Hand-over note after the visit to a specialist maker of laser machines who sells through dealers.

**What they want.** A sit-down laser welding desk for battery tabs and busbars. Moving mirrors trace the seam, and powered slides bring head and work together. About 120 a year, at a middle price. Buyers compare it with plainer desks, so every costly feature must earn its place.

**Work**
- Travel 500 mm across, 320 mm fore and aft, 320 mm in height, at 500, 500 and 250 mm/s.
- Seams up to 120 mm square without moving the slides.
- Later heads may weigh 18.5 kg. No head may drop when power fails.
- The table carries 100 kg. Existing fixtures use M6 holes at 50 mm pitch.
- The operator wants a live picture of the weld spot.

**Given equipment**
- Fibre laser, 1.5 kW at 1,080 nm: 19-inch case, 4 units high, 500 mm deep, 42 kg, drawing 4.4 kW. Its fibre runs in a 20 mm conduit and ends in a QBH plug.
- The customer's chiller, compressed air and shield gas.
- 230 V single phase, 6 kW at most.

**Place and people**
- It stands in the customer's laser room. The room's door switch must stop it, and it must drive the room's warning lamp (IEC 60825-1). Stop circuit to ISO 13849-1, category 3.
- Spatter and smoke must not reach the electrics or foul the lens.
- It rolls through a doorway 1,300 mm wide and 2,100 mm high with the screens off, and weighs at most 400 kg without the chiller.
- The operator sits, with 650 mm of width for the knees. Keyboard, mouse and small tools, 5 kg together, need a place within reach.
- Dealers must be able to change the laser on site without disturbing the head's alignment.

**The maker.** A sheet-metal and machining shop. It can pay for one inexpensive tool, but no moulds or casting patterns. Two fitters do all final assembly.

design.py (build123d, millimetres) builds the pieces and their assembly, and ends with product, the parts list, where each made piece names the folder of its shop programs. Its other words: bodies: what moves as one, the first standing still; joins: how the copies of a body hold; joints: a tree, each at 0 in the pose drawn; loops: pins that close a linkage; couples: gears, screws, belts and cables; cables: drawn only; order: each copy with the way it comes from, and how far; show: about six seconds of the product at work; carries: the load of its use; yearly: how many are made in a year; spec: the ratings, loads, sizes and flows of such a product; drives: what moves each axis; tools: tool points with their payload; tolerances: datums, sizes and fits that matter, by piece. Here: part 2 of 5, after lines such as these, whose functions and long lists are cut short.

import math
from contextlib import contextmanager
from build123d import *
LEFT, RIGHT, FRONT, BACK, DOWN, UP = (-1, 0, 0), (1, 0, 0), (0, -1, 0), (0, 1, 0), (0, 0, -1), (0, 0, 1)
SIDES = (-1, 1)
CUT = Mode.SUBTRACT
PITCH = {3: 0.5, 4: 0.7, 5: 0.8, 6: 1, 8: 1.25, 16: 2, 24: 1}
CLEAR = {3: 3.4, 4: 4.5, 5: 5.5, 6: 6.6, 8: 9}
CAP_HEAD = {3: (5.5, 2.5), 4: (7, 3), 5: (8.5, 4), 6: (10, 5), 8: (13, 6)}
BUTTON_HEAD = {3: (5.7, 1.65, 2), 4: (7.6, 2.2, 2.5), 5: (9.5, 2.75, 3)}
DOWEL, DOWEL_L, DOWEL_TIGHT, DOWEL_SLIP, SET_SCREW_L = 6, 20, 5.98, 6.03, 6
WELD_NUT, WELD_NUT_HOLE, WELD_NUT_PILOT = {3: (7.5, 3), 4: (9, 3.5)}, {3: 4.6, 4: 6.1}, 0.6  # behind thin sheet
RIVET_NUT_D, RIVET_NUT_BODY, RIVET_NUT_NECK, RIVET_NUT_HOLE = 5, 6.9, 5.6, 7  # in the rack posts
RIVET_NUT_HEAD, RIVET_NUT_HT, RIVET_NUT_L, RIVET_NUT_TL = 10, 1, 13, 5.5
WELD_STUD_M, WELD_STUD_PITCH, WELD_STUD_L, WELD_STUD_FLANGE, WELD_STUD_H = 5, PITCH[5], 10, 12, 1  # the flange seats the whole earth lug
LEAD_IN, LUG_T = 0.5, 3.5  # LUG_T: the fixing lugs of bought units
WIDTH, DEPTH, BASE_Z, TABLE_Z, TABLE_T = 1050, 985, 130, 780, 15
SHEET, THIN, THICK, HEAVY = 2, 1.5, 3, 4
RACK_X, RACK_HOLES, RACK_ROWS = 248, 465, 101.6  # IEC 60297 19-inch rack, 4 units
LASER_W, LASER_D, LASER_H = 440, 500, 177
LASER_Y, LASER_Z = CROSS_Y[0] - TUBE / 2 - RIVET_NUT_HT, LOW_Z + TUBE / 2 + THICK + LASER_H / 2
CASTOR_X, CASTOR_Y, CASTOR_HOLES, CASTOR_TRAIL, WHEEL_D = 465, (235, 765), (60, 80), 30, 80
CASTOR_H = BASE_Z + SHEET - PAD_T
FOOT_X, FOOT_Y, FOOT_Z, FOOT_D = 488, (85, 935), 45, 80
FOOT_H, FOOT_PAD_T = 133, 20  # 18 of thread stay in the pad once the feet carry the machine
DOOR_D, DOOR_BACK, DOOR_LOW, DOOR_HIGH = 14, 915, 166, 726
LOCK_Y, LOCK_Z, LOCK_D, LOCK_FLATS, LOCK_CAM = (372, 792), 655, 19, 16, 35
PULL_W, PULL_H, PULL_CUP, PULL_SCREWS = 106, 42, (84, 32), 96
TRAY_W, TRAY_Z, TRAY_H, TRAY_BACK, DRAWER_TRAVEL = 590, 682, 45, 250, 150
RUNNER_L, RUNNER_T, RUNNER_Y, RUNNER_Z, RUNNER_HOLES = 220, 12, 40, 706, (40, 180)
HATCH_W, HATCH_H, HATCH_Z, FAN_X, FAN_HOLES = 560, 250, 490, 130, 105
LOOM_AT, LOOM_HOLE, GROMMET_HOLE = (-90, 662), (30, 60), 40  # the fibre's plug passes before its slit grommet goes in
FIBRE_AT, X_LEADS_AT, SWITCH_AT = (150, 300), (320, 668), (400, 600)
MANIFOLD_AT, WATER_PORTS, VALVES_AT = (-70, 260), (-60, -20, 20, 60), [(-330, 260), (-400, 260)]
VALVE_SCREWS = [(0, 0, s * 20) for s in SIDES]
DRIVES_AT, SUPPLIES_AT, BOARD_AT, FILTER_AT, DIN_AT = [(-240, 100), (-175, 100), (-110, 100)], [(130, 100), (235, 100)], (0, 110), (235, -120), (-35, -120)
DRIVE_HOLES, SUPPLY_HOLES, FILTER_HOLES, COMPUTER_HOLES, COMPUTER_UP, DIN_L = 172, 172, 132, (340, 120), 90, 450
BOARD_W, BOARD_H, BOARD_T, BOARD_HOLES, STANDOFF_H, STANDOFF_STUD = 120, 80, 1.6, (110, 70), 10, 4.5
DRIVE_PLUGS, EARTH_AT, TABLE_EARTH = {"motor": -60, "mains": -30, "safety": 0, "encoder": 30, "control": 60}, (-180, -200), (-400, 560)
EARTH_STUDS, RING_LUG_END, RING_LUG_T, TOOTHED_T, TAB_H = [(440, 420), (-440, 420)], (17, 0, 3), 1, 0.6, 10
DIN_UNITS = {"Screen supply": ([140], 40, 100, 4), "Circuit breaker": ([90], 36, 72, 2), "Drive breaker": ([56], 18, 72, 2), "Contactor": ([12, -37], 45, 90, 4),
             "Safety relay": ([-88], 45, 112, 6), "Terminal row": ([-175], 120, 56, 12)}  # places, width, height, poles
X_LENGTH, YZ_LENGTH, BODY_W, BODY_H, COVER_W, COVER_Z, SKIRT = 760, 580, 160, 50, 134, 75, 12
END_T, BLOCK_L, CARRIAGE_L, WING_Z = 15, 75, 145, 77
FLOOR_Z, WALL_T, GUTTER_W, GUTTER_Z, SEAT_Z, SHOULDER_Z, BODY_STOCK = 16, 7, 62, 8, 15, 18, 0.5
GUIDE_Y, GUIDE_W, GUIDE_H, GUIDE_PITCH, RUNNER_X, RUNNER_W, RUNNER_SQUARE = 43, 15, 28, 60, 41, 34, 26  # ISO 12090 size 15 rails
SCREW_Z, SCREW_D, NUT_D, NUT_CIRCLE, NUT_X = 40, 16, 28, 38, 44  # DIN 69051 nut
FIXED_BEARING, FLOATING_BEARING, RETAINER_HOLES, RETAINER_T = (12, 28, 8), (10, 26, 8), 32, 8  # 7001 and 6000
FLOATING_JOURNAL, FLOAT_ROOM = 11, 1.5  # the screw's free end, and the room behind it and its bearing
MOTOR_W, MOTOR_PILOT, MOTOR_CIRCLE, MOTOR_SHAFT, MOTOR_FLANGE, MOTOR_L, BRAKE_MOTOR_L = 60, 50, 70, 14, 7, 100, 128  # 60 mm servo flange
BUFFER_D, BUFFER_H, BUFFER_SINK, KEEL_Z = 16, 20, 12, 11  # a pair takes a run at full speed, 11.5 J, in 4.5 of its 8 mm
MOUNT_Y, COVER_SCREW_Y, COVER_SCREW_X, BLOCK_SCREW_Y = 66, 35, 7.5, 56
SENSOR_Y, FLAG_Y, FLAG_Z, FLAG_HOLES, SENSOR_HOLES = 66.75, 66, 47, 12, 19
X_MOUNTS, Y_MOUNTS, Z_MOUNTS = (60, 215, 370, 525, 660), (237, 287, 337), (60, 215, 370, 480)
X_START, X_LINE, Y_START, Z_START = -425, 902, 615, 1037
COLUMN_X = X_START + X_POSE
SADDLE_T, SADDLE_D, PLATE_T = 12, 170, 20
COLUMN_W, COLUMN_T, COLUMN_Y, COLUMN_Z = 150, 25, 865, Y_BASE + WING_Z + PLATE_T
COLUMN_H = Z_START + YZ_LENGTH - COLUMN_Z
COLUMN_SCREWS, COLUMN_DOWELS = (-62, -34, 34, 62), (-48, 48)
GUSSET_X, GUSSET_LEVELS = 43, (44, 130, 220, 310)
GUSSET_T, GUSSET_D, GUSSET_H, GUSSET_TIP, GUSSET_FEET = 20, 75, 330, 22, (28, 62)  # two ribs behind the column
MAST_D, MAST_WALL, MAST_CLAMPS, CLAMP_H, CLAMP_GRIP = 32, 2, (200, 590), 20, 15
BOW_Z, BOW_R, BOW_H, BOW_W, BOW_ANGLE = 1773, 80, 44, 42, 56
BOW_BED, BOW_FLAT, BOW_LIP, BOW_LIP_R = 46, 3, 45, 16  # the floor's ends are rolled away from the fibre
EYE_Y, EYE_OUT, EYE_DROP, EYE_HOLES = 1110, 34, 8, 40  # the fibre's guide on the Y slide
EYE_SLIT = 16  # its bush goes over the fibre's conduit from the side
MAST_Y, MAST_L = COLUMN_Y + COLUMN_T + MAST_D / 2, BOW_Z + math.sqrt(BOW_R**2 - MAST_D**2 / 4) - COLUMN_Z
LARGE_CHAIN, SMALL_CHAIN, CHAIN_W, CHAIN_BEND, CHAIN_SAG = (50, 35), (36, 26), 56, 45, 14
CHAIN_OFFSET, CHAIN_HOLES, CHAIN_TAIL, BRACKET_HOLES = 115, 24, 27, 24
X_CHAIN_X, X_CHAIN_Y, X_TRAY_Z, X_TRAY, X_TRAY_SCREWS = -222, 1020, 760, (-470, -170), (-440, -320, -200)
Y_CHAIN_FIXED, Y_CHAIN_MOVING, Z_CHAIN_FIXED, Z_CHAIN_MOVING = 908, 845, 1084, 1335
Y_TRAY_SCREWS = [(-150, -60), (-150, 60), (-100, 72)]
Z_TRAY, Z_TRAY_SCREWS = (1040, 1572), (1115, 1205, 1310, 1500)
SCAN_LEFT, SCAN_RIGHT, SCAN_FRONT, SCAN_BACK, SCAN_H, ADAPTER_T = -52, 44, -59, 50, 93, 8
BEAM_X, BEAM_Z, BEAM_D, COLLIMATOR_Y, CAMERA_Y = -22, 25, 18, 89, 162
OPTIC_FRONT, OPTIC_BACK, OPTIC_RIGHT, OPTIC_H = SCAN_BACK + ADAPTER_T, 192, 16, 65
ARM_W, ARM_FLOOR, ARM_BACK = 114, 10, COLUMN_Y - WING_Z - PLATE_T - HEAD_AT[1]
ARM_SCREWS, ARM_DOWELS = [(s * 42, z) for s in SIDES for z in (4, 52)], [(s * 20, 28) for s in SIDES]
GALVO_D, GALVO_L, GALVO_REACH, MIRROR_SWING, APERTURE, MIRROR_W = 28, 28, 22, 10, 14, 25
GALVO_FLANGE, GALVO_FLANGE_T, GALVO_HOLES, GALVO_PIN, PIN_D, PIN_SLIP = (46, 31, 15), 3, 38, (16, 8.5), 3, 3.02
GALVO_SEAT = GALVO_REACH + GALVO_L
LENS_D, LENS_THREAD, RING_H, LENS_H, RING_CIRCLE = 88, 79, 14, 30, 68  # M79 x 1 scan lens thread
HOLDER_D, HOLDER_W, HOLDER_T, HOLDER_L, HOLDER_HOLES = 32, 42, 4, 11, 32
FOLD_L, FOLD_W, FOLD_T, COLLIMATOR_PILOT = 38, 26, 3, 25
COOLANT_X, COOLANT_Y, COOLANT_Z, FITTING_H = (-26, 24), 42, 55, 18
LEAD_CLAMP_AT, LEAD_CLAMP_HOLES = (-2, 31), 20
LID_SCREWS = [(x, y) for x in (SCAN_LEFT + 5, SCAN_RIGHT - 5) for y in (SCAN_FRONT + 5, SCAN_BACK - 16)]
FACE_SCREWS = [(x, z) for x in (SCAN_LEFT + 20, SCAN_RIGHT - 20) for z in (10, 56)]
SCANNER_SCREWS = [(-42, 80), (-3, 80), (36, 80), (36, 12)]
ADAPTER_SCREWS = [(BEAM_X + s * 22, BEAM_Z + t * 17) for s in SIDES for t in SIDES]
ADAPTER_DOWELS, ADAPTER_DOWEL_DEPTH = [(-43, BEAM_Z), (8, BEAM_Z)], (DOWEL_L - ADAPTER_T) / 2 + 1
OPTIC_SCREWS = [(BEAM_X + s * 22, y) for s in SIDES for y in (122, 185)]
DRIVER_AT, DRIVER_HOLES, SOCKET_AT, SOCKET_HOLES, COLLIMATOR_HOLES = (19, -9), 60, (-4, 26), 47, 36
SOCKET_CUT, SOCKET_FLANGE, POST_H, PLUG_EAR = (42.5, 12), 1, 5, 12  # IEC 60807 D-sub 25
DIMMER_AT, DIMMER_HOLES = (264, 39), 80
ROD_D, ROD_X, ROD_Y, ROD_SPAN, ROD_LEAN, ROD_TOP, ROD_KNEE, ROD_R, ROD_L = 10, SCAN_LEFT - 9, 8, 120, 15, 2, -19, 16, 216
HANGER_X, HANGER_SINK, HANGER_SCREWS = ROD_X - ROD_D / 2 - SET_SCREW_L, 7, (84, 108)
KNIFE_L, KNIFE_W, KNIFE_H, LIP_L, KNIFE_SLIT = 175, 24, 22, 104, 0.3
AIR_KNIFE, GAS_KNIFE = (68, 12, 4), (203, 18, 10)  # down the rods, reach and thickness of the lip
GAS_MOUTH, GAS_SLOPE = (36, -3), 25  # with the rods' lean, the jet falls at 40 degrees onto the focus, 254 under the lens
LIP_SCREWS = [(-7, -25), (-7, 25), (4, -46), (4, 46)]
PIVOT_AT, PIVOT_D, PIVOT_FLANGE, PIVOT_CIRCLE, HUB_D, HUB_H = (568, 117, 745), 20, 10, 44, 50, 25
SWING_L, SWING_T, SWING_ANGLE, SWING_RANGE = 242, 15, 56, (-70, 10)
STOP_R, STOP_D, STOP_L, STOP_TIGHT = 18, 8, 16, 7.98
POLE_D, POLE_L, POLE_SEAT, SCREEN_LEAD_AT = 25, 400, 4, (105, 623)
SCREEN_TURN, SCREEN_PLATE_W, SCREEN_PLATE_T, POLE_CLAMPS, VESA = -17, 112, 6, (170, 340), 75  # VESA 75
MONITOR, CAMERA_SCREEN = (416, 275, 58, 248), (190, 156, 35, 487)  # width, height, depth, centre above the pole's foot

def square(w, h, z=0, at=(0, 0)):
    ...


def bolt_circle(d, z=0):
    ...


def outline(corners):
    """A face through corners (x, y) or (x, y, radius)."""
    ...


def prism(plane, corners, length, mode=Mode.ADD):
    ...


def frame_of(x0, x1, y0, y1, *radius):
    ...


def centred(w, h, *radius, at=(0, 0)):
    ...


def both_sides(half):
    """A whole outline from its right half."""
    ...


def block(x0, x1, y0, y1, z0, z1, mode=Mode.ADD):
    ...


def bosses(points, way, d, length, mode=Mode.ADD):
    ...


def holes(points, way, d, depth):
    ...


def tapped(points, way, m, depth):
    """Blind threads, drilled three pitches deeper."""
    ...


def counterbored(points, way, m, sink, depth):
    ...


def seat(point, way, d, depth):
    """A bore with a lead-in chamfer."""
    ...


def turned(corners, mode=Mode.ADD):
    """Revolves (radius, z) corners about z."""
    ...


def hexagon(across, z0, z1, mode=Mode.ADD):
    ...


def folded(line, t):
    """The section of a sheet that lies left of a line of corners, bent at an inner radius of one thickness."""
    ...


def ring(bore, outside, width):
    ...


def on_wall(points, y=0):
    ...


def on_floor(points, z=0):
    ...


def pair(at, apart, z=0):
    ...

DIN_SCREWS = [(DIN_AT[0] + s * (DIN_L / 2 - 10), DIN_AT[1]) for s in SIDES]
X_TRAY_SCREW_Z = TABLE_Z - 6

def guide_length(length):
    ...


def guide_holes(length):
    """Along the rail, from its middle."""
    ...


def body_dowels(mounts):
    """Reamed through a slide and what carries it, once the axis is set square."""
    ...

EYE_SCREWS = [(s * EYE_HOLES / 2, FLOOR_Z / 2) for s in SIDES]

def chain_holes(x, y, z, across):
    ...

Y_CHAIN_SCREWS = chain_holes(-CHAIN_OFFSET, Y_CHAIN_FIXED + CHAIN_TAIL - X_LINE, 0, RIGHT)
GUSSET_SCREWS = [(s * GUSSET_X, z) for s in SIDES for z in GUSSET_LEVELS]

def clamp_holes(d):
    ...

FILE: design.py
def make_column():
    with BuildPart() as part:
        block(-COLUMN_W / 2, COLUMN_W / 2, 0, COLUMN_T, 0, COLUMN_H)
        prism(Plane.XZ, frame_of(-22, 22, 19, 69, 8), -COLUMN_T, CUT)
        counterbored(on_wall(GUSSET_SCREWS), BACK, 6, 6.5, COLUMN_T)
        holes([(-y, 0, Z_START + x - COLUMN_Z) for x, y in body_dowels(Z_MOUNTS)], BACK, DOWEL_TIGHT, COLUMN_T)
        holes([(s * MOUNT_Y, 0, Z_START + z - COLUMN_Z) for z in Z_MOUNTS for s in SIDES], BACK, 6, COLUMN_T)
        tapped([(x, COLUMN_T, z) for x in clamp_holes(MAST_D) for z in MAST_CLAMPS], FRONT, 5, 12)
        tapped([(x, COLUMN_T / 2, 0) for x in COLUMN_SCREWS], UP, 8, 16)
        holes([(x, COLUMN_T / 2, 0) for x in COLUMN_DOWELS], UP, DOWEL_SLIP, 12)
        tapped([(-COLUMN_W / 2, 16, z - COLUMN_Z) for z in Z_TRAY_SCREWS], RIGHT, 4, 9)
    return part.part


def make_column_gusset():
    with BuildPart() as part:
        prism(Plane.YZ.offset(-GUSSET_T / 2), [(0, 0), (GUSSET_D, 0), (GUSSET_D, GUSSET_TIP, 20), (GUSSET_TIP, GUSSET_H, 5), (0, GUSSET_H)], GUSSET_T)
        tapped([(0, 0, z) for z in GUSSET_LEVELS], BACK, 6, 14)
        tapped([(0, y, 0) for y in GUSSET_FEET], UP, 8, 16)
    return part.part


def tube_clamp(d):
    """A saddle that presses a tube against a plate at y = 0; its feet stay clear so that the screws squeeze."""
    with BuildPart() as part:
        wide, r = d / 2 + 14, d / 2 + 0.3
        prism(Plane.XY.offset(-CLAMP_H / 2), both_sides([(wide, 1), (wide, d + 7, 1.5)]), CLAMP_H)
        holes([(0, d - r, -CLAMP_H / 2)], UP, 2 * r, CLAMP_H)
        block(-r, r, 0, d - r, -CLAMP_H, CLAMP_H, CUT)
        counterbored([(x, d + 7, 0) for x in clamp_holes(d)], FRONT, 5, d + 7 - CLAMP_GRIP, d + 7)
    return part.part


def make_mast_clamp():
    return tube_clamp(MAST_D)


def make_pole_clamp():
    return tube_clamp(POLE_D)


def make_mast():
    return ring(MAST_D - 2 * MAST_WALL, MAST_D, MAST_L)


def make_bow_floor():
    with BuildPart() as part:
        with BuildSketch(Plane.YZ):
            with BuildLine():
                bed = CenterArc((0, 0), BOW_R + SHEET / 2, 90 - BOW_BED, 2 * BOW_BED)
                flat = Line(bed @ 1, bed @ 1 + (bed % 1) * BOW_FLAT)
                lip = JernArc(flat @ 1, flat % 1, BOW_LIP_R + SHEET / 2, BOW_LIP)
                mirror([flat, lip], Plane.YZ)
            trace(line_width=SHEET)
        extrude(amount=BOW_W / 2, both=True)
    return part.part


def make_bow_cheek():
    with BuildPart() as part:
        section = (Plane.XZ * outline(frame_of(-SHEET / 2, SHEET / 2, BOW_R, BOW_R + BOW_H))).rotate(Axis.X, -BOW_ANGLE)
        revolve(section, Axis.X, 2 * BOW_ANGLE)
        fillet(part.edges().filter_by(Axis.X).group_by(Axis.Z)[-1], 10)
    return part.part


def angle_strip(plane, line, length):
    """One fold, with its free corners rounded."""
    strip = Solid.extrude(plane * outline(folded(line, THICK)), plane.z_dir * length)
    tips = [plane.from_local_coords((*p, z)) for p in (line[0], line[-1]) for z in (0, length)]
    add(strip.fillet(4, [min(strip.edges(), key=lambda edge: (edge.center() - tip).length) for tip in tips]))


def make_x_chain_tray():
    with BuildPart() as part:
        angle_strip(Plane.YZ.offset(X_TRAY[0]), [(0, 52), (0, -THICK), (68, -THICK)], X_TRAY[1] - X_TRAY[0])
        holes([(x, 0, X_TRAY_SCREW_Z - X_TRAY_Z) for x in X_TRAY_SCREWS], BACK, CLEAR[4], THICK)
        holes(chain_holes(X_CHAIN_X + CHAIN_TAIL, X_CHAIN_Y - DEPTH, 0, BACK), DOWN, CLEAR[4], THICK)
    return part.part


def make_y_chain_tray():
    """Lies on the saddle and ends short of the gas knife's way; its ear tows the X chain."""
    with BuildPart() as part:
        front, ear, tip = Y_START + 30 - X_LINE, X_CHAIN_Y - X_LINE, X_CHAIN_X + 15 - COLUMN_X
        prism(Plane.XY, [(-158, front, 4), (-82, front, 4), (-82, ear + 30, 4), (tip, ear + 30, 4), (tip, ear - 30, 4), (-158, ear - 30, 4)], HEAVY)
        holes(on_floor(Y_TRAY_SCREWS) + Y_CHAIN_SCREWS + chain_holes(X_CHAIN_X + CHAIN_TAIL - COLUMN_X, ear, 0, BACK), UP, CLEAR[4], HEAVY)
    return part.part


def make_z_chain_tray():
    with BuildPart() as part:
        low, edge = Z_TRAY[0] - COLUMN_Z, -COLUMN_W / 2
        angle_strip(Plane.XY.offset(low), [(-CHAIN_OFFSET - 35, 0), (edge, 0), (edge, COLUMN_T)], Z_TRAY[1] - Z_TRAY[0])
        holes([(edge, 16, z - COLUMN_Z) for z in Z_TRAY_SCREWS], LEFT, CLEAR[4], THICK)
        holes(chain_holes(-CHAIN_OFFSET, 0, Z_CHAIN_FIXED - CHAIN_TAIL - COLUMN_Z, RIGHT), BACK, CLEAR[4], THICK)
    return part.part


def make_chain_bracket():
    with BuildPart() as part:
        angle_strip(Plane.YZ.offset(-20), [(0, PLATE_T), (0, -THICK), (64, -THICK)], 40)
        holes([(s * BRACKET_HOLES / 2, 0, PLATE_T / 2 + 2) for s in SIDES], BACK, CLEAR[4], THICK)
        holes(chain_holes(0, CHAIN_OFFSET - BODY_W / 2, 0, BACK), DOWN, CLEAR[4], THICK)
    return part.part


def make_fibre_guide():
    """Carries the fibre along beside the Y slide, so that the slide's tail never sweeps into it."""
    with BuildPart() as part:
        angle_strip(Plane.YZ.offset(-30), [(0, FLOOR_Z), (0, -EYE_DROP), (EYE_OUT + 30, -EYE_DROP)], 60)
        holes(on_wall(EYE_SCREWS), BACK, CLEAR[4], THICK)
        holes([(0, EYE_OUT, -EYE_DROP)], UP, GROMMET_HOLE, THICK)
    return part.part


# ---------------------------------------------------------------- Arm and head

ARM_MIDDLE = SCAN_LEFT + ARM_W / 2


def make_arm():
    with BuildPart() as part:
        right, rib, shoulder = SCAN_LEFT + ARM_W, OPTIC_RIGHT + 13, OPTIC_BACK + 12
        plan = [(SCAN_LEFT, OPTIC_FRONT + 1), (rib, OPTIC_FRONT + 1), (rib, 140, 20), (right, shoulder, 20), (right, ARM_BACK), (SCAN_LEFT, ARM_BACK)]
        prism(Plane.XY.offset(-ARM_FLOOR), plan, OPTIC_H + ARM_FLOOR)
        prism(Plane.XY, frame_of(SCAN_LEFT - 20, OPTIC_RIGHT + 0.5, 0, shoulder, 11), OPTIC_H, CUT)  # bed of the beam block
        prism(Plane.XY, frame_of(SCAN_LEFT + 10, right - 10, shoulder + 10, ARM_BACK - 25, 12), OPTIC_H, CUT)
        tapped([(ARM_MIDDLE + x, ARM_BACK, z) for x, z in ARM_SCREWS], FRONT, 8, 16)
        holes([(ARM_MIDDLE + x, ARM_BACK, z) for x, z in ARM_DOWELS], FRONT, DOWEL_SLIP, 12)
        counterbored(on_floor(OPTIC_SCREWS, -ARM_FLOOR), UP, 5, 4, ARM_FLOOR)
        tapped([(SCAN_LEFT, y, -ARM_FLOOR / 2) for y in HANGER_SCREWS], RIGHT, 4, 9)
        tapped([(SCAN_LEFT, DIMMER_AT[0] + s * DIMMER_HOLES / 2, DIMMER_AT[1]) for s in SIDES], RIGHT, 3, 6)
    return part.part


*HOLDER_SCREWS, HOLDER_DOWEL = square(HOLDER_HOLES, HOLDER_HOLES)


def on_holder(points, y, x=SCAN_LEFT):
    return [(x, y + a, BEAM_Z + b) for a, b, _ in points]


def make_beam_block():
    """Joins the collimator's beam and the camera's view, and turns both into the scanner."""
    with BuildPart() as part:
        block(SCAN_LEFT, OPTIC_RIGHT, OPTIC_FRONT, OPTIC_BACK, 0, OPTIC_H)
        holes([(BEAM_X, OPTIC_FRONT, BEAM_Z)], BACK, BEAM_D, CAMERA_Y - OPTIC_FRONT)
        for y in (COLLIMATOR_Y, CAMERA_Y):
            seat((SCAN_LEFT, y, BEAM_Z), RIGHT, HOLDER_D, 52)
            holes([(BEAM_X, y, OPTIC_H)], DOWN, BEAM_D, OPTIC_H - BEAM_Z)
            tapped(on_holder(HOLDER_SCREWS, y), RIGHT, 3, 6)
            holes(on_holder([HOLDER_DOWEL], y), RIGHT, DOWEL_TIGHT, DOWEL_L - HOLDER_T + 1)
        seat((BEAM_X, COLLIMATOR_Y, OPTIC_H), DOWN, COLLIMATOR_PILOT, 4)
        holes(on_wall(ADAPTER_DOWELS, OPTIC_FRONT), BACK, DOWEL_SLIP, ADAPTER_DOWEL_DEPTH)
        tapped([(BEAM_X, CAMERA_Y, OPTIC_H)], DOWN, 24, 8)
        tapped(square(COLLIMATOR_HOLES, COLLIMATOR_HOLES, OPTIC_H, (BEAM_X, COLLIMATOR_Y)), DOWN, 4, 9)
        tapped(on_wall(ADAPTER_SCREWS, OPTIC_FRONT), BACK, 4, 8)
        tapped(on_floor(OPTIC_SCREWS), UP, 5, 11)
    return part.part


FOLD_PLANE = Plane.XY.offset(HOLDER_L).rotated((0, 0, 45))


def make_mirror_holder():
    """A cartridge that is changed with its mirror. The glass lies on a milled seat with its face on the spigot's axis; a dowel sets the 45 degrees."""
    with BuildPart() as part:
        r = HOLDER_D / 2 - 0.01
        prism(Plane.XY, centred(HOLDER_W, HOLDER_W, 3), -HOLDER_T)
        turned(frame_of(0, r, 0, HOLDER_L + FOLD_L))
        prism(FOLD_PLANE, frame_of(-HOLDER_D, HOLDER_D, -FOLD_T, HOLDER_D), FOLD_L, CUT)
        holes([(HOLDER_D / 2, 0, BEAM_X - SCAN_LEFT)], LEFT, APERTURE, HOLDER_D)  # the camera looks through the dichroic's seat
        holes(HOLDER_SCREWS, DOWN, CLEAR[3], HOLDER_T)
        holes([HOLDER_DOWEL], DOWN, DOWEL_SLIP, HOLDER_T)
    return part.part


def make_scanner_plate():
    with BuildPart() as part:
        block(SCAN_LEFT, SCAN_RIGHT, SCAN_BACK, OPTIC_FRONT, 0, SCAN_H + THICK)
        holes([(BEAM_X, SCAN_BACK, BEAM_Z)], BACK, BEAM_D, ADAPTER_T)
        counterbored(on_wall(ADAPTER_SCREWS, SCAN_BACK), BACK, 4, 4.5, ADAPTER_T)
        holes(on_wall(SCANNER_SCREWS, SCAN_BACK), BACK, CLEAR[4], ADAPTER_T)
        holes(on_wall(ADAPTER_DOWELS, SCAN_BACK), BACK, DOWEL_TIGHT, ADAPTER_T)
    return part.part


GALVOS = {"first mirror": Plane((BEAM_X, 0, BEAM_Z), x_dir=(1, -1, 0), z_dir=UP), "second mirror": Plane((0, 0, BEAM_Z), x_dir=(-1, 0, 1), z_dir=FRONT)}
GALVO_MOUNT, GALVO_SCREWS = Pos(0, 0, GALVO_SEAT) * Rot(0, 0, 45), [(s * GALVO_HOLES / 2, 0) for s in SIDES]
COOLANT_PORTS, COOLANT_PLUG = [(x, COOLANT_Y, SCAN_H) for x in COOLANT_X], (SCAN_RIGHT, COOLANT_Y, COOLANT_Z)
JACK_SCREWS = [(s * SOCKET_HOLES / 2, 0) for s in SIDES]


def make_scanner_block():
    with BuildPart() as part:
        deck = BEAM_Z + GALVO_SEAT
        block(SCAN_LEFT, SCAN_RIGHT, SCAN_FRONT, SCAN_BACK, 0, SCAN_H)
        for chamber in (frame_of(BEAM_X - 16, 0, -16, 16, 7), centred(36, 52, 7)):  # room for each mirror, and for the beam at full swing
            prism(Plane.XY, chamber, 40, CUT)
        prism(Plane.XY.offset(deck), frame_of(SCAN_LEFT + 6, SCAN_RIGHT - 6, SCAN_FRONT + 8, SCAN_BACK - 17, 12), SCAN_H, CUT)  # driver bay
        prism(Plane.XZ.offset(GALVO_SEAT), frame_of(-15, 15, BEAM_Z, SCAN_H - 7, 6), 20, CUT)  # way for the second mirror's lead
        prism(Plane.XZ.offset(GALVO_SEAT), centred(GALVO_FLANGE[0] + 2, GALVO_FLANGE[1] + 2, GALVO_FLANGE[2] + 1, at=(0, BEAM_Z)), 20, CUT)
        for galvo in GALVOS.values():
            mount = Plane(galvo.location * GALVO_MOUNT)
            seat(mount.origin, -mount.z_dir, GALVO_D, 40)
            tapped([mount.from_local_coords(p) for p in GALVO_SCREWS], -mount.z_dir, 3, 6)
            holes([mount.from_local_coords(GALVO_PIN)], -mount.z_dir, PIN_SLIP, 5)
        holes([(BEAM_X, SCAN_BACK, BEAM_Z)], FRONT, BEAM_D, 40)
        # A water way in the back wall cools the galvanometers, their driver and, through the plate, the beam block
        for mouths, way, m, depth in (([COOLANT_PLUG], LEFT, 8, SCAN_RIGHT - COOLANT_X[0] + 4), (COOLANT_PORTS, DOWN, 6, SCAN_H - COOLANT_Z)):
            holes(mouths, way, m, m + 2)
            holes(mouths, way, m - PITCH[m], depth)
        tapped([(SCAN_LEFT, y, z) for y, z, _ in pair(LEAD_CLAMP_AT, LEAD_CLAMP_HOLES)], RIGHT, 3, 6)
        tapped(on_floor(LID_SCREWS, SCAN_H) + pair(DRIVER_AT, DRIVER_HOLES, deck), DOWN, 3, 6)
        tapped(on_wall(FACE_SCREWS, SCAN_FRONT), BACK, 3, 6)
        tapped(on_wall(SCANNER_SCREWS, SCAN_BACK), FRONT, 4, 9)
        holes(on_wall(ADAPTER_DOWELS, SCAN_BACK), FRONT, DOWEL_SLIP, ADAPTER_DOWEL_DEPTH)
        tapped(bolt_circle(RING_CIRCLE), UP, 3, 6)
    return part.part


def make_scanner_lid():
    with BuildPart() as part:
        prism(Plane.XY, frame_of(SCAN_LEFT, SCAN_RIGHT, SCAN_FRONT + 0.3, SCAN_BACK - 0.3, 1), THICK)
        prism(Plane.XY, centred(*SOCKET_CUT, 2, at=SOCKET_AT), THICK, CUT)
        for x in COOLANT_X:
            prism(Plane.XY, frame_of(x - 6.5, x + 6.5, COOLANT_Y - 6.5, SCAN_BACK + 10, 6), THICK, CUT)
        holes([(SOCKET_AT[0] + s * SOCKET_HOLES / 2, SOCKET_AT[1], 0) for s in SIDES], UP, 3, THICK)
        holes(on_floor(LID_SCREWS), UP, CLEAR[3], THICK)
    return part.part


def make_scanner_cover():
    with BuildPart() as part:
        prism(Plane.XZ, frame_of(SCAN_LEFT, SCAN_RIGHT, 0, SCAN_H + THICK, 1), THICK)
        holes(on_wall(FACE_SCREWS), FRONT, CLEAR[3], THICK)
    return part.part


RING_FLOOR, RING_RELIEF, RING_BORE = 4, 3.15, 58


def make_lens_ring():
    with BuildPart() as part:
        r, t, relief = LENS_D / 2, LENS_THREAD / 2, RING_FLOOR + RING_RELIEF
        turned([(RING_BORE / 2, 0), (r, 0), (r, RING_H - LEAD_IN), (r - LEAD_IN, RING_H), (t, RING_H), (t, relief), (t + 0.25, relief),
                (t + 0.25, RING_FLOOR), (RING_BORE / 2, RING_FLOOR)])
        holes(bolt_circle(RING_CIRCLE), UP, CLEAR[3], RING_FLOOR)
    return part.part


RODS = [ROD_Y + s * ROD_SPAN / 2 for s in SIDES]


def make_knife_hanger():
    with BuildPart() as part:
        level = -ARM_FLOOR / 2
        prism(Plane.XY.offset(ROD_TOP), frame_of(HANGER_X, SCAN_LEFT, RODS[0] - 12, HANGER_SCREWS[1] + 9, 2), 2 * (level - ROD_TOP))
        holes([(ROD_X, y, ROD_TOP) for y in RODS], DOWN, ROD_D + 0.2, 20)
        holes([(HANGER_X, y, level) for y in RODS], RIGHT, 4, ROD_X - HANGER_X)
        counterbored([(HANGER_X, y, level) for y in HANGER_SCREWS], RIGHT, 4, HANGER_SINK, 20)
    return part.part


def make_knife_rod():
    with BuildPart() as part:
        lean = math.radians(ROD_LEAN)
        with BuildLine(Plane.XZ):
            FilletPolyline((0, ROD_TOP), (0, ROD_KNEE), (-ROD_L * math.sin(lean), ROD_KNEE - ROD_L * math.cos(lean)), radius=ROD_R)
        with BuildSketch(Plane.XY.offset(ROD_TOP)):
            Circle(ROD_D / 2)
        sweep()
    return part.part


AIR_SEAT = Pos(0, 0, KNIFE_H / 2)
GAS_SEAT = Pos(GAS_MOUTH[0], 0, GAS_MOUTH[1]) * Rot(0, GAS_SLOPE, 0) * Pos(-GAS_KNIFE[1], 0, 0)


def knife_blank(nose):
    """A bar that slides on both rods."""
    with BuildPart() as part:
        back, end, top = -KNIFE_W / 2, KNIFE_L / 2, KNIFE_H / 2
        snout = [(-back, -LIP_L / 2, 5.5), (nose, -LIP_L / 2, 2), (nose, LIP_L / 2, 2), (-back, LIP_L / 2, 5.5)] if nose > -back else []
        prism(Plane.XY.offset(-top), [(back, -end, 8), (-back, -end, 8), *snout, (-back, end, 8), (back, end, 8)], KNIFE_H)
        for side in SIDES:
            holes([(0, side * ROD_SPAN / 2, top)], DOWN, ROD_D + 0.2, KNIFE_H)
            holes([(back, side * ROD_SPAN / 2, 0)], RIGHT, 4, -back)
    return part.part


def knife_body(nose, lip_seat):
    """Gas enters the plenum from behind and leaves by a slit under the lip, toward +x."""
    with BuildPart() as part:
        face = Plane(lip_seat)
        add(knife_blank(nose))
        prism(face, centred(KNIFE_L, 2 * KNIFE_L), KNIFE_H, CUT)
        prism(face, frame_of(-3, nose + 10, -40, 40, 3.5), -KNIFE_SLIT, CUT)
        prism(face, frame_of(-3, 7, -40, 40, 3.5), -round(face.origin.Z + 5), CUT)
        holes([(-KNIFE_W / 2, 0, 0)], RIGHT, 5, 6)
        holes([(-KNIFE_W / 2, 0, 0)], RIGHT, 5 - PITCH[5], KNIFE_W / 2 + face.origin.X)
        tapped([face.from_local_coords(p) for p in LIP_SCREWS], -face.z_dir, 3, 7)
    return part.part


def knife_lip(nose, thickness):
    with BuildPart() as part:
        prism(Plane.XY, frame_of(-KNIFE_W / 2, nose, -LIP_L / 2, LIP_L / 2, 2), thickness)
        holes(on_floor(LIP_SCREWS), UP, CLEAR[3], thickness)
    return part.part


def make_air_knife():
    return knife_body(AIR_KNIFE[1], AIR_SEAT)


def make_gas_knife():
    return knife_body(GAS_MOUTH[0], GAS_SEAT)


def make_air_lip():
    return knife_lip(*AIR_KNIFE[1:])


def make_gas_lip():
    return knife_lip(*GAS_KNIFE[1:])


# ---------------------------------------------------------------- Screen arm

PIVOT_H = PIVOT_FLANGE + 1 + HUB_H + 0.8
PIVOT_PROFILE = [(30, 0), (30, PIVOT_FLANGE - LEAD_IN), (30 - LEAD_IN, PIVOT_FLANGE), (PIVOT_D / 2 - 0.03, PIVOT_FLANGE),
                 (PIVOT_D / 2 - 0.03, PIVOT_H - LEAD_IN), (PIVOT_D / 2 - 0.03 - LEAD_IN, PIVOT_H)]
CAP_PROFILE = [(HUB_D / 2, 0), (HUB_D / 2, 4), (HUB_D / 2 - 3, 7)]
POLE_PROFILE = [(POLE_D / 2, 0), (POLE_D / 2, POLE_L)]


def make_pivot_post():
    with BuildPart() as part:
        turned([(0, 0), *PIVOT_PROFILE, (0, PIVOT_H)])
        tapped([(0, 0, PIVOT_H)], DOWN, 5, 12)
        holes(bolt_circle(PIVOT_CIRCLE), UP, 5, PIVOT_FLANGE)
        holes([(STOP_R, 0, 0)], UP, STOP_TIGHT, PIVOT_FLANGE)
    return part.part


def make_pivot_cap():
    with BuildPart() as part:
        turned([(CLEAR[5] / 2, 0), *CAP_PROFILE, (CLEAR[5] / 2, CAP_PROFILE[-1][1])])
    return part.part


def make_swing_arm():
    with BuildPart() as part:
        with BuildSketch(Plane.XY.offset(HUB_H)) as plan:
            Circle(HUB_D / 2)
            with Locations((SWING_L / 2, 0)):
                SlotCenterToCenter(SWING_L, 34)
            fillet(plan.vertices().filter_by_position(Axis.X, 1, HUB_D / 2), 10)
        extrude(amount=-SWING_T)
        bosses([(0, 0, 0)], UP, HUB_D, HUB_H)
        seat((0, 0, 0), UP, PIVOT_D, HUB_H)
        with BuildSketch():  # the stop pin runs in this groove
            with BuildLine(mode=Mode.PRIVATE):
                track = CenterArc((0, 0), STOP_R, -SWING_ANGLE - SWING_RANGE[1] + 1.5, SWING_RANGE[1] - SWING_RANGE[0] - 3)
            SlotArc(track, STOP_D + 1)
        extrude(amount=STOP_L - PIVOT_FLANGE, mode=CUT)
        seat((SWING_L, 0, HUB_H), DOWN, POLE_D + 0.25, POLE_SEAT)
        holes([(SWING_L, 0, 0)], UP, CLEAR[8], HUB_H)
    return part.part


def make_screen_pole():
    with BuildPart() as part:
        turned([(0, 0), *POLE_PROFILE, (0, POLE_L)])
        tapped([(0, 0, 0)], UP, 8, 16)
    return part.part


def make_screen_plate():
    with BuildPart() as part:
        prism(Plane.XZ, frame_of(-SCREEN_PLATE_W / 2, SCREEN_PLATE_W / 2, POLE_CLAMPS[0] - 20, CAMERA_SCREEN[3] + 50, 5), SCREEN_PLATE_T)
        holes([(x, 0, z) for x in clamp_holes(POLE_D) for z in POLE_CLAMPS], FRONT, 5, SCREEN_PLATE_T)
        holes([(x, 0, z) for size in (MONITOR, CAMERA_SCREEN) for x, z, _ in square(VESA, VESA, at=(0, size[3]))], FRONT, CLEAR[4], SCREEN_PLATE_T)
    return part.part


# ---------------------------------------------------------------- Bought: fasteners


def make_cap_screw(m, length):
    head, key = CAP_HEAD[m]
    with BuildPart() as part:
        turned([(0, -length), (0.38 * m, -length), (m / 2, 0.12 * m - length), (m / 2, 0), (head / 2, 0), (head / 2, 0.9 * m), (0.45 * head, m), (0, m)])
        hexagon(key, 0.45 * m, m, CUT)
    return part.part


def make_button_screw(m, length):
    head, high, key = BUTTON_HEAD[m]
    with BuildPart() as part:
        turned([(0, -length), (0.38 * m, -length), (m / 2, 0.12 * m - length), (m / 2, 0), (head / 2, 0), (head / 2, 0.15 * high),
                (0.45 * head, 0.4 * high), (0.22 * head, high), (0, high)])
        hexagon(key, 0.4 * high, high, CUT)
    return part.part


def make_set_screw():
    with BuildPart() as part:
        turned([(0, -SET_SCREW_L), (1.5, -SET_SCREW_L), (2, 0.5 - SET_SCREW_L), (2, 0), (0, 0)])
        hexagon(2, -2, 0, CUT)
    return part.part


def make_dowel(d, length):
    with BuildPart() as part:
        bosses([(0, 0, 0)], UP, d, length)
        chamfer(part.edges().filter_by(GeomType.CIRCLE), LEAD_IN)
    return part.part


def hex_nut(bore, across, high):
    with BuildPart() as part:
        hexagon(across, 0, high)
        holes([(0, 0, 0)], UP, bore, high)
    return part.part


def make_weld_nut(m):
    with BuildPart() as part:
        add(hex_nut(m, *WELD_NUT[m]))
        turned(frame_of(m / 2, WELD_NUT_HOLE[m] / 2 - 0.1, -WELD_NUT_PILOT, 0))
    return part.part


def make_nylon_insert_nut():
    with BuildPart() as part:
        add(hex_nut(4, 7, 3.2))
        turned([(2, 3.2), (3.3, 3.2), (2.8, 5), (2, 5)])
    return part.part


def make_rivet_nut_nut():
    with BuildPart() as nut:
        Cylinder(RIVET_NUT_HEAD / 2, RIVET_NUT_HT, align=(Align.CENTER, Align.CENTER, Align.MIN))
        Cylinder(RIVET_NUT_BODY / 2, RIVET_NUT_L - RIVET_NUT_HT, align=(Align.CENTER, Align.CENTER, Align.MAX))
        chamfer(nut.faces().sort_by(Axis.Z)[0].edges(), 0.4)
        with Locations((0, 0, (RIVET_NUT_HT - RIVET_NUT_L) / 2 - 0.3)):
            with PolarLocations(RIVET_NUT_BODY / 2, 24):  # straight knurl
                Box(0.3, 0.06 * RIVET_NUT_BODY, RIVET_NUT_L - RIVET_NUT_HT - 0.6, mode=Mode.SUBTRACT)
        Cylinder(RIVET_NUT_D / 2, 3 * RIVET_NUT_L, mode=Mode.SUBTRACT)
        with Locations((0, 0, RIVET_NUT_HT - RIVET_NUT_L + RIVET_NUT_TL)):  # the neck that folds
            Cylinder(RIVET_NUT_NECK / 2, RIVET_NUT_L, align=(Align.CENTER, Align.CENTER, Align.MIN), mode=Mode.SUBTRACT)
    return nut.part


def make_weld_stud_stud():
    up = (Align.CENTER, Align.CENTER, Align.MIN)
    with BuildPart() as stud:
        Cylinder(WELD_STUD_FLANGE / 2, WELD_STUD_H, align=up)
        chamfer(stud.edges().group_by(Axis.Z)[-1], 0.25 * WELD_STUD_H)
        Cylinder(WELD_STUD_M / 2 - 0.33 * WELD_STUD_PITCH, 2, align=up)  # plain neck, where the rolled thread runs out
        with Locations((0, 0, 2)):
            Cylinder(WELD_STUD_M / 2, WELD_STUD_L - 2, align=up)  # the thread, at its major diameter
        chamfer(stud.edges().group_by(Axis.Z)[-1], 0.6 * WELD_STUD_PITCH)
    return stud.part


def make_ring_lug():
    with BuildPart() as part:
        bosses([(0, 0, 0)], UP, 10, RING_LUG_T)
        block(0, 10, -2, 2, 0, RING_LUG_T)
        bosses([RING_LUG_END], LEFT, 5.6, 8)
        holes([(0, 0, 0)], UP, 5.3, RING_LUG_T)
    return part.part


def make_earth_tab():
    with BuildPart() as part:
        prism(Plane.XZ.offset(-6.3 / 2), folded([(-0.4, TAB_H), (-0.4, 0), (10, 0)], 0.8), 6.3)
    return part.part


def make_standoff():
    with BuildPart() as part:
        hexagon(5.5, 0, STANDOFF_H)
        bosses([(0, 0, 0)], DOWN, 3, STANDOFF_STUD)
        holes([(0, 0, STANDOFF_H)], DOWN, 3, 7)
    return part.part


# ---------------------------------------------------------------- Bought: cabinet fittings

WHEEL_AT = (0, CASTOR_TRAIL, WHEEL_D / 2 - CASTOR_H)


def make_castor_fork():
    with BuildPart() as part:
        _, y, z = WHEEL_AT
        prism(Plane.YZ.offset(-22), [(-30, -16), (30, -16), (y + 16, z - 12, 10), (y - 12, z - 12, 10)], 44)
        block(-18, 18, -60, 80, -20, -CASTOR_H, CUT)
        prism(Plane.XY, centred(85, 100, 8), -4)
        bosses([(0, 0, -4)], DOWN, 66, 12)
        bosses([(-22, y, z)], RIGHT, 10, 44)
        bosses([(-28, y, z), (22, y, z)], RIGHT, 17, 6)
        holes(square(*CASTOR_HOLES), DOWN, CLEAR[8], 4)
    return part.part


def make_castor_wheel():
    with BuildPart() as part:
        half = [(17.8, 5.05), (17.8, 12), (10, 14), (10, 28), (16, 30), (16, WHEEL_D / 2, 4)]
        revolve(outline(both_sides(half)), Axis.X)
    return part.part


def make_foot_stud():
    with BuildPart() as part:
        turned([(0, 12), (FOOT_D / 2 - 3, 12), (FOOT_D / 2 - 3, 18), (14, 28), (8, 28), (8, FOOT_H), (0, FOOT_H)])
        hexagon(22, 28, 40)
    return part.part


def make_foot_sole():
    with BuildPart() as part:
        turned([(0, 0), (FOOT_D / 2, 0, 3), (FOOT_D / 2, 12, 2), (0, 12)])
    return part.part


LOCK_GRIP = DOOR_D + SHEET


def make_lock_barrel():
    with BuildPart() as part:
        bosses([(0, 0, 0)], UP, LOCK_D, LOCK_GRIP)
        block(-LOCK_FLATS / 2, LOCK_FLATS / 2, -LOCK_D, LOCK_D, 0, LOCK_GRIP, Mode.INTERSECT)
        turned([(0, 0), (13, 0), (13, -2), (10, -5), (7, -5), (7, -4), (0, -4)])
        block(-1.2, 1.2, -4, 4, -5, 8, CUT)
    return part.part


def make_lock_cam():
    with BuildPart() as part:
        prism(Plane.XY, frame_of(-8, 8, -8, LOCK_CAM, 4), 2)
        hexagon(8, 2, 5)
        block(-4, 4, LOCK_D / 2 + 2, LOCK_CAM - 9.5, -SHEET, 0)  # this step stands under the lintel and keeps the door on its hook
    return part.part


def make_drawer_pull():
    with BuildPart() as part:
        prism(Plane.XY, centred(PULL_W, PULL_H, 3), 3)
        prism(Plane.XY, centred(*PULL_CUP, 2), -14)
        prism(Plane.XY.offset(3), centred(PULL_CUP[0] - 4, PULL_CUP[1] - 4, 2), -15, CUT)
        block(-PULL_CUP[0] / 2, PULL_CUP[0] / 2, 5, PULL_CUP[1] / 2, 0, 3)
        holes([(s * PULL_SCREWS / 2, 0, 0) for s in SIDES], UP, CLEAR[3], 3)
    return part.part

def make_runner_channel():
    """The cabinet's half of a ball slide, its back on x = 0; the lugs end the travel."""
    with BuildPart() as part:
        block(0, RUNNER_T - 2, 0, RUNNER_L, -13.5, 13.5)
        block(4, 8, 0, RUNNER_L - 3, -11, 11, CUT)
        block(8, RUNNER_T, 0, RUNNER_L, -8, 8, CUT)
        block(2, 4, RUNNER_L - 13 - DRAWER_TRAVEL, RUNNER_L - 3, 5, 9, CUT)
        holes([(0, y, 0) for y in RUNNER_HOLES], RIGHT, 4, 4)
    return part.part


def make_runner_bar():
    with BuildPart() as part:
        block(4.1, 7.9, 0, RUNNER_L - 3, -10.9, 10.9)
        block(7.9, RUNNER_T, 0, RUNNER_L - 3, -7.5, 7.5)
        block(2.3, 4.1, RUNNER_L - 13, RUNNER_L - 3, 5.3, 8.7)
        holes([(RUNNER_T, y, 0) for y in RUNNER_HOLES], LEFT, 4, 8)
    return part.part


def panel_barrel():
    bosses([(0, 0, 0)], DOWN, 22, 16)


def make_stop_button():
    with BuildPart() as part:
        panel_barrel()
        turned([(0, 0), (14.5, 0), (14.5, 9), (10, 9), (10, 16), (20, 16), (20, 27, 5), (0, 30)])
    return part.part


def make_key_switch():
    with BuildPart() as part:
        panel_barrel()
        turned([(0, 0), (14.5, 0), (14.5, 7), (12, 9), (0, 9)])
        prism(Plane.YZ.offset(-1), both_sides([(4, 9), (4, 14), (11, 18, 4), (11, 36, 6)]), 2)
    return part.part


def make_start_button():
    with BuildPart() as part:
        panel_barrel()
        turned([(0, 0), (14.5, 0), (14.5, 9), (12, 11), (11.5, 9), (11, 11), (0, 11)])
    return part.part


def make_contact_block():
    with BuildPart() as part:
        bosses([(0, 0, 0)], UP, 29, 8)
        block(-15, 15, -19, 19, 8, 45)
        holes([(0, 0, 0)], UP, 22, 16)
    return part.part


def make_usb_socket():
    with BuildPart() as part:
        panel_barrel()
        turned([(0, 0), (13.5, 0), (13.5, 3), (12, 3), (12, 14, 2), (0, 14)])
    return part.part


def make_main_switch_handle():
    with BuildPart() as part:
        panel_barrel()
        prism(Plane.XY, centred(64, 64, 5), 6)
        bosses([(0, 0, 6)], UP, 44, 8)
        prism(Plane.XY.offset(14), centred(12, 50, 4), 16)
    return part.part


def make_main_switch():
    with BuildPart() as part:
        prism(Plane.XY, centred(50, 56, 5), 60)
        holes([(0, 0, 0)], UP, 22, 16)
    return part.part


def make_cable_gland(thread, bore):
    with BuildPart() as part:
        bosses([(0, 0, 0)], DOWN, thread, 10)
        hexagon(thread + 5, 0, 6)
        turned([(0, 6), (thread / 2 + 2, 6), (thread / 2 + 2, 26, 4), (0, 26)])
        holes([(0, 0, -10)], UP, bore, 40)
    return part.part


def make_interlock_socket():
    with BuildPart() as part:
        panel_barrel()
        turned([(0, 0), (13.5, 0), (13.5, 3), (10, 3), (10, 14), (8, 14), (8, 5), (0, 5)])
        block(-1, 1, 6.5, 9, 5, 14)  # key
    return part.part


def make_fibre_bush():
    with BuildPart() as part:
        r = GROMMET_HOLE / 2
        turned([(13, -6, 4), (r - 0.5, -6), (r + 0.5, 0), (r, 0), (r, THICK), (r + 3, THICK), (r + 3, 8, 2), (13, 8, 4)])
        block(-EYE_SLIT / 2, EYE_SLIT / 2, 0, 2 * r, -6, 8, CUT)
    return part.part


def make_grommet():
    with BuildPart() as part:
        r = GROMMET_HOLE / 2
        turned([(12, -3), (r - 0.5, -3), (r + 1.2, 0), (r, 0), (r, SHEET), (r + 3, SHEET), (r + 3, SHEET + 2), (12, SHEET + 2)])
    return part.part


def make_loom_grommet():
    with BuildPart() as part:
        w, h = LOOM_HOLE
        prism(Plane.XY, centred(w, h, 6), SHEET)
        for z, lip in ((-2, 1.2), (SHEET, 3)):
            prism(Plane.XY.offset(z), centred(w + 2 * lip, h + 2 * lip, 6 + lip), 2)
        prism(Plane.XY.offset(-2), centred(w - 5, h - 5, 3.5), SHEET + 4, CUT)
    return part.part


def make_fan():
    with BuildPart() as part:
        prism(Plane.XY, centred(120, 120, 6), 25)
        holes([(0, 0, 0)], UP, 115, 25)
        bosses([(0, 0, 0)], UP, 42, 23)
        block(-59, 59, -3, 3, 0, 3)
        block(-3, 3, -59, 59, 0, 3)
        with PolarLocations(37, 7), Locations(Location((0, 0, 14), (35, 0, 0))):
            Box(36, 20, 1.2)
        holes(square(FAN_HOLES, FAN_HOLES), UP, 4, 25)
    return part.part


def make_water_manifold():
    with BuildPart() as part:
        block(-80, 80, 0, -36, -28, 28)
        bosses([(x, 0, 0) for x in WATER_PORTS], BACK, 16, 28)
        for ports, bore in ((WATER_PORTS[:2], 10), (WATER_PORTS[2:], 5)):  # the laser's circuit and the head's
            block(ports[0] + 5, ports[1] - 5, -4, -32, 28, 60)  # flow switch
            holes([(x, 28, 0) for x in ports], FRONT, bore, 70)
        holes(VALVE_SCREWS, FRONT, 4, 8)
    return part.part


def make_solenoid_valve():
    with BuildPart() as part:
        block(-14, 14, 0, -30, -28, 28)
        block(-11, 11, -2, -28, 28, 70)
        bosses([(0, 0, 0)], BACK, 14, 20)
        holes([(0, 20, 0)], FRONT, 4, 60)
        holes(VALVE_SCREWS, FRONT, 4, 8)
    return part.part


# ---------------------------------------------------------------- Bought: electrics


def make_fibre_laser():
    with BuildPart() as part:
        block(-LASER_W / 2, LASER_W / 2, 0, LASER_D, -LASER_H / 2, LASER_H / 2)
        prism(Plane.XZ, centred(482.6, LASER_H, 3), 4)
        holes([(x, 0, z) for x, z, _ in square(RACK_HOLES, RACK_ROWS)], FRONT, 6.5, 4)
        for side in SIDES:  # handles
            block(side * 195, side * 205, -4, -40, -55, 55)
            block(side * 195, side * 205, -4, -30, -45, 45, CUT)
        bosses([(FIBRE_AT[0], LASER_D, FIBRE_AT[1] - LASER_Z)], BACK, 34, 30)
        bosses([(MANIFOLD_AT[0] + x, LASER_D, MANIFOLD_AT[1] - LASER_Z) for x in WATER_PORTS[:2]], BACK, 22, 20)
    return part.part


def wall_unit(w, h, d, apart):
    """A case on a foot plate with a screw hole above and below."""
    block(-w / 2, w / 2, -h / 2, h / 2, 0, d)
    prism(Plane.XY, centred(w, apart + 12, 2), LUG_T)
    holes(pair((0, 0), apart), UP, CLEAR[4], LUG_T)


def make_servo_drive():
    with BuildPart() as part:
        wall_unit(45, 156, 135, DRIVE_HOLES)
        for y in DRIVE_PLUGS.values():
            block(-9, 9, y - 13, y + 13, 135, 148)
        for z in range(15, 90, 12):  # heat sink
            block(14, 22.5, -78, 78, z, z + 7, CUT)
    return part.part


def make_power_supply():
    with BuildPart() as part:
        wall_unit(97, 156, 30, SUPPLY_HOLES)
        block(-40, 40, -78, -64, 18, 30, CUT)
    return part.part


def make_mains_filter():
    with BuildPart() as part:
        wall_unit(60, 110, 45, FILTER_HOLES)
    return part.part


def make_computer():
    with BuildPart() as part:
        block(-155, 155, -100, 100, 0, 110)
        prism(Plane.XY, centred(COMPUTER_HOLES[0] + 20, 160, 4), LUG_T)
        for x in range(-135, 136, 18):
            block(x - 5, x + 5, -100, 100, 98, 110, CUT)
        holes(square(*COMPUTER_HOLES), UP, CLEAR[4], LUG_T)
    return part.part


def make_din_rail():  # IEC 60715, 35 x 7.5
    with BuildPart() as part:
        prism(Plane.YZ.offset(-DIN_L / 2), both_sides([(13.5, 0), (13.5, 6.5), (17.5, 6.5), (17.5, 7.5), (12.5, 7.5), (12.5, 1)]), DIN_L)
        holes([(x - DIN_AT[0], 0, 0) for x, _ in DIN_SCREWS], UP, CLEAR[4], 1)
    return part.part


def make_din_unit(name):
    _, width, high, poles = DIN_UNITS[name]
    with BuildPart() as part:
        half = [(14, 7.5), (17.5, 7.5), (17.5, 6.5), (15, 6.5), (15, 3), (42, 3), (42, high - 20), (22, high - 20), (22, high)]
        prism(Plane.YZ.offset(-width / 2), both_sides(half), width)
        holes([((k + 0.5 - poles / 2) * width / poles, s * 32, high - 20) for k in range(poles) for s in SIDES], DOWN, 5.5, 6)
    return part.part


# ---------------------------------------------------------------- Bought: guides, screws and motors


def guide_section(play):
    w, n = GUIDE_W / 2 + play, 5.5 + play
    return both_sides([(w, -play), (w, 6.75), (n, 8.7), (n, 10.2), (w, 12), (w, 15 + play)])


def make_guide_rail(length):
    with BuildPart() as part:
        prism(Plane.YZ.offset(-guide_length(length) / 2), guide_section(0), guide_length(length))
        holes([(x, 0, 15) for x in guide_holes(length)], DOWN, 7.5, 5.3)
        holes([(x, 0, 15) for x in guide_holes(length)], DOWN, CLEAR[4], 15)
    return part.part


def make_guide_block():
    with BuildPart() as part:
        block(-19.7, 19.7, -RUNNER_W / 2, RUNNER_W / 2, 4.3, GUIDE_H)
        block(-30.7, 30.7, -16.5, 16.5, 4.3, GUIDE_H - 1.2)
        prism(Plane.YZ.offset(-31), guide_section(0.05), 62, CUT)
        holes(square(RUNNER_SQUARE, RUNNER_SQUARE, GUIDE_H), DOWN, 4, 5)
    return part.part


def thread_length(length):
    return length - BLOCK_L - END_T


def make_ball_screw(length):
    """z = 0 is the shoulder at the fixed bearings; the drive end points up."""
    with BuildPart() as part:
        end, j, k = -thread_length(length), FIXED_BEARING[0] / 2, FLOATING_BEARING[0] / 2
        turned([(0, 42), (4.5, 42), (5, 41.5), (5, 27), (j, 27), (j, 0), (SCREW_D / 2, 0), (SCREW_D / 2, end), (k, end), (k, end - 8), (4.8, end - 8),
                (4.8, end - 9.1), (k, end - 9.1), (k, end - FLOATING_JOURNAL + LEAD_IN), (4.5, end - FLOATING_JOURNAL), (0, end - FLOATING_JOURNAL)])
    return part.part


def make_ball_nut():
    with BuildPart() as part:
        turned([(SCREW_D / 2, 10), (24, 10), (24, 0), (NUT_D / 2 - 0.01, 0), (NUT_D / 2 - 0.01, -47), (SCREW_D / 2, -47)])
        block(-24, 24, -20, 20, -47, 10, Mode.INTERSECT)
        holes(bolt_circle(NUT_CIRCLE) + [(s * NUT_CIRCLE / 2, 0, 0) for s in SIDES], UP, CLEAR[5], 10)
    return part.part


def inner_ring(bore, outside, width):
    return ring(bore, bore + 5.1, width)


def outer_ring(bore, outside, width):
    return ring(bore + 5.7, outside, width)


def make_locknut():
    with BuildPart() as part:
        turned([(6, 0), (8.5, 0), (8.5, 4), (6, 4)])
        hexagon(19, 4, 10)
        holes([(0, 0, 0)], UP, 12, 10)
    return part.part


def make_circlip():
    with BuildPart() as part:
        turned(frame_of(4.8, 7, 0, 1))
        block(0, 8, -1, 1, 0, 1, CUT)
    return part.part


def make_coupling():
    with BuildPart() as part:
        turned([(5, 0), (16, 0), (16, 12), (13, 12), (13, 20), (16, 20), (16, 32), (MOTOR_SHAFT / 2, 32), (MOTOR_SHAFT / 2, 15), (5, 15)])
        holes([(16, 11, z) for z in (6, 26)], LEFT, 6, 10)  # clamp screws
    return part.part


def motor_plugs(length):
    """Power and encoder plugs, along the motor."""
    return 30, length - 22


def make_servo_motor(length):
    """The flange lies on z = 0 and the shaft points down."""
    with BuildPart() as part:
        prism(Plane.XY, centred(MOTOR_W, MOTOR_W, 3), length)
        for x, y, _ in square(MOTOR_W, MOTOR_W):
            prism(Plane.XY.offset(MOTOR_FLANGE), centred(21, 21, 5, at=(x, y)), length, CUT)
        turned(frame_of(29, 45, length - 36, length - 35), CUT)  # seam of the encoder's cap
        bosses([(0, 0, 0)], DOWN, MOTOR_PILOT - 0.02, 3)
        holes(bolt_circle(MOTOR_CIRCLE), UP, CLEAR[5], MOTOR_FLANGE)
        turned([(0, -3), (7.05, -3), (7.05, 12), (16, 12), (16, 56), (7.05, 56), (7.05, 66), (0, 66)], CUT)
        for z in motor_plugs(length):
            block(-10, 10, MOTOR_W / 2, MOTOR_W / 2 + 12, z - 9, z + 9)
    return part.part


def make_servo_rotor():
    with BuildPart() as part:
        r = MOTOR_SHAFT / 2
        turned([(0, -30), (r - LEAD_IN, -30), (r, LEAD_IN - 30), (r, 12.2), (15.6, 12.2), (15.6, 55.8), (r, 55.8), (r, 65), (0, 65)])
    return part.part


def make_buffer():
    with BuildPart() as part:
        turned([(0, -8), (2, -8), (2, 0), (BUFFER_D / 2, 0), (BUFFER_D / 2, BUFFER_H, 1.5), (0, BUFFER_H)])
    return part.part


def make_limit_sensor():
    with BuildPart() as part:
        block(-13, 13, -5.5, 5.5, 0, 3)
        block(-4, 4, -5.5, 5.5, 3, 16)
        block(-4, 4, -2.5, 2.5, 6, 16, CUT)
        holes([(s * SENSOR_HOLES / 2, 0, 0) for s in SIDES], UP, CLEAR[3], 3)
    return part.part


# ---------------------------------------------------------------- Bought: energy chains. A link runs along x from its pin and bends toward +z.


def link_cheeks(pitch, high, outside):
    for y in (outside, 2.8 - outside):
        block(0, pitch, y - 2.8, y, -high / 2, high / 2)
        bosses([(0, y, 0), (pitch, y, 0)], FRONT, high, 2.8)


def link_bars(pitch, high, outside):
    lid = CHAIN_W / 2 - 6.2
    block(0.6, pitch - 0.6, -lid, lid, -high / 2, 2 - high / 2)
    for z in (-high / 2, high / 2 - 2):
        block(pitch / 2 - 4, pitch / 2 + 4, -outside, outside, z, z + 2)


def make_inner_link(pitch, high):
    with BuildPart() as part:
        link_cheeks(pitch, high, CHAIN_W / 2 - 3)
        link_bars(pitch, high, CHAIN_W / 2 - 3)
        for side in SIDES:
            bosses([(x, side * (CHAIN_W / 2 - 3), 0) for x in (0, pitch)], (0, side, 0), 8, 2.5)
    return part.part


def make_outer_link(pitch, high):
    with BuildPart() as part:
        link_cheeks(pitch, high, CHAIN_W / 2)
        link_bars(pitch, high, CHAIN_W / 2)
        holes([(x, CHAIN_W / 2, 0) for x in (0, pitch)], FRONT, 8.2, CHAIN_W)
    return part.part


def make_chain_clamp(pitch, high):
    with BuildPart() as part:
        across = Plane.YZ.offset(pitch / 2 - 4)
        prism(across, centred(CHAIN_W - 11.6, high - 4), 8)
        prism(across, centred(CHAIN_W - 13.6, 15.6, 3), 8, CUT)
    return part.part


def make_chain_end(pitch, high):
    with BuildPart() as part:
        tail = -CHAIN_TAIL - 7
        for y in (CHAIN_W / 2, 2.8 - CHAIN_W / 2):
            block(tail, 0, y - 2.8, y, -high / 2, high / 2)
            bosses([(0, y, 0)], FRONT, high, 2.8)
        block(tail, -high / 2 - 2, -CHAIN_W / 2, CHAIN_W / 2, -high / 2, LUG_T - high / 2)
        holes([(0, CHAIN_W / 2, 0)], FRONT, 8.2, CHAIN_W)
        holes(chain_holes(-CHAIN_TAIL, 0, -high / 2, BACK), UP, CLEAR[4], LUG_T)
    return part.part


# ---------------------------------------------------------------- Bought: optics and screens


def make_galvo_stator():
    """z = 0 is the middle of the mirror, which its maker zeroes to the pin in the flange."""
    with BuildPart() as part:
        r, front, back, mount = GALVO_D / 2 - 0.01, GALVO_REACH, GALVO_SEAT, Plane(GALVO_MOUNT)
        prism(mount, centred(*GALVO_FLANGE), GALVO_FLANGE_T)
        holes([(0, 0, back)], UP, 5.1, 2)
        turned([(2.55, front), (r - LEAD_IN, front), (r, front + LEAD_IN), (r, back), (13, back), (13, back + 8), (0, back + 8), (0, back + 2), (2.55, back + 2),
                (2.55, back - 3), (4.8, back - 3), (4.8, front + 4), (2.55, front + 4)])
        holes([mount.from_local_coords(p) for p in GALVO_SCREWS], UP, CLEAR[3], GALVO_FLANGE_T)
        bosses([mount.from_local_coords(GALVO_PIN)], DOWN, PIN_D, 4)
    return part.part


def make_galvo_mirror():
    with BuildPart() as part:
        front, back = GALVO_REACH, GALVO_SEAT
        turned([(0, 16), (4.5, 16), (4.5, front - 2), (2.5, front - 2), (2.5, front + 4.2), (4.5, front + 4.2), (4.5, back - 3.2), (2.5, back - 3.2),
                (2.5, back + 1), (0, back + 1)])
        prism(Plane.XZ, both_sides([(7, -16), (MIRROR_W / 2, -11), (MIRROR_W / 2, 11), (6, 17)]), 2)  # it reflects toward +y
    return part.part


def make_galvo_driver():
    with BuildPart() as part:
        prism(Plane.XY, centred(34, DRIVER_HOLES + 10, 5), 3)
        block(-15, 15, -24, 22, 3, 11)
        holes(pair((0, 0), DRIVER_HOLES), UP, CLEAR[3], 3)
    return part.part


def make_scanner_socket():
    with BuildPart() as part:
        prism(Plane.XY, centred(53, 12.5, 1), SOCKET_FLANGE)
        prism(Plane.XY, centred(41.3, 10.7, 2), -5)
        prism(Plane.XY, centred(38.4, 7.9, 2), SOCKET_FLANGE + 6)
        holes(on_floor(JACK_SCREWS), UP, 3.1, SOCKET_FLANGE)
    return part.part


def make_scanner_plug():
    with BuildPart() as part:
        foot = SOCKET_FLANGE + POST_H
        prism(Plane.XZ.offset(-8), both_sides([(27, foot), (27, foot + PLUG_EAR), (20, foot + PLUG_EAR), (20, 28), (9, 42)]), 16)
        prism(Plane.XY.offset(foot), centred(39.7, 9.2, 2.5), 0.5 - POST_H)
        prism(Plane.XY, centred(38.6, 8.1, 2), SOCKET_FLANGE + 6.3, CUT)
        holes(on_floor(JACK_SCREWS, foot), UP, CLEAR[3], PLUG_EAR)
    return part.part


def make_jack_post():
    with BuildPart() as part:
        hexagon(5, 0, POST_H)
        bosses([(0, 0, 0)], DOWN, 3, 5)
        holes([(0, 0, POST_H)], DOWN, 3, POST_H - 0.5)
    return part.part
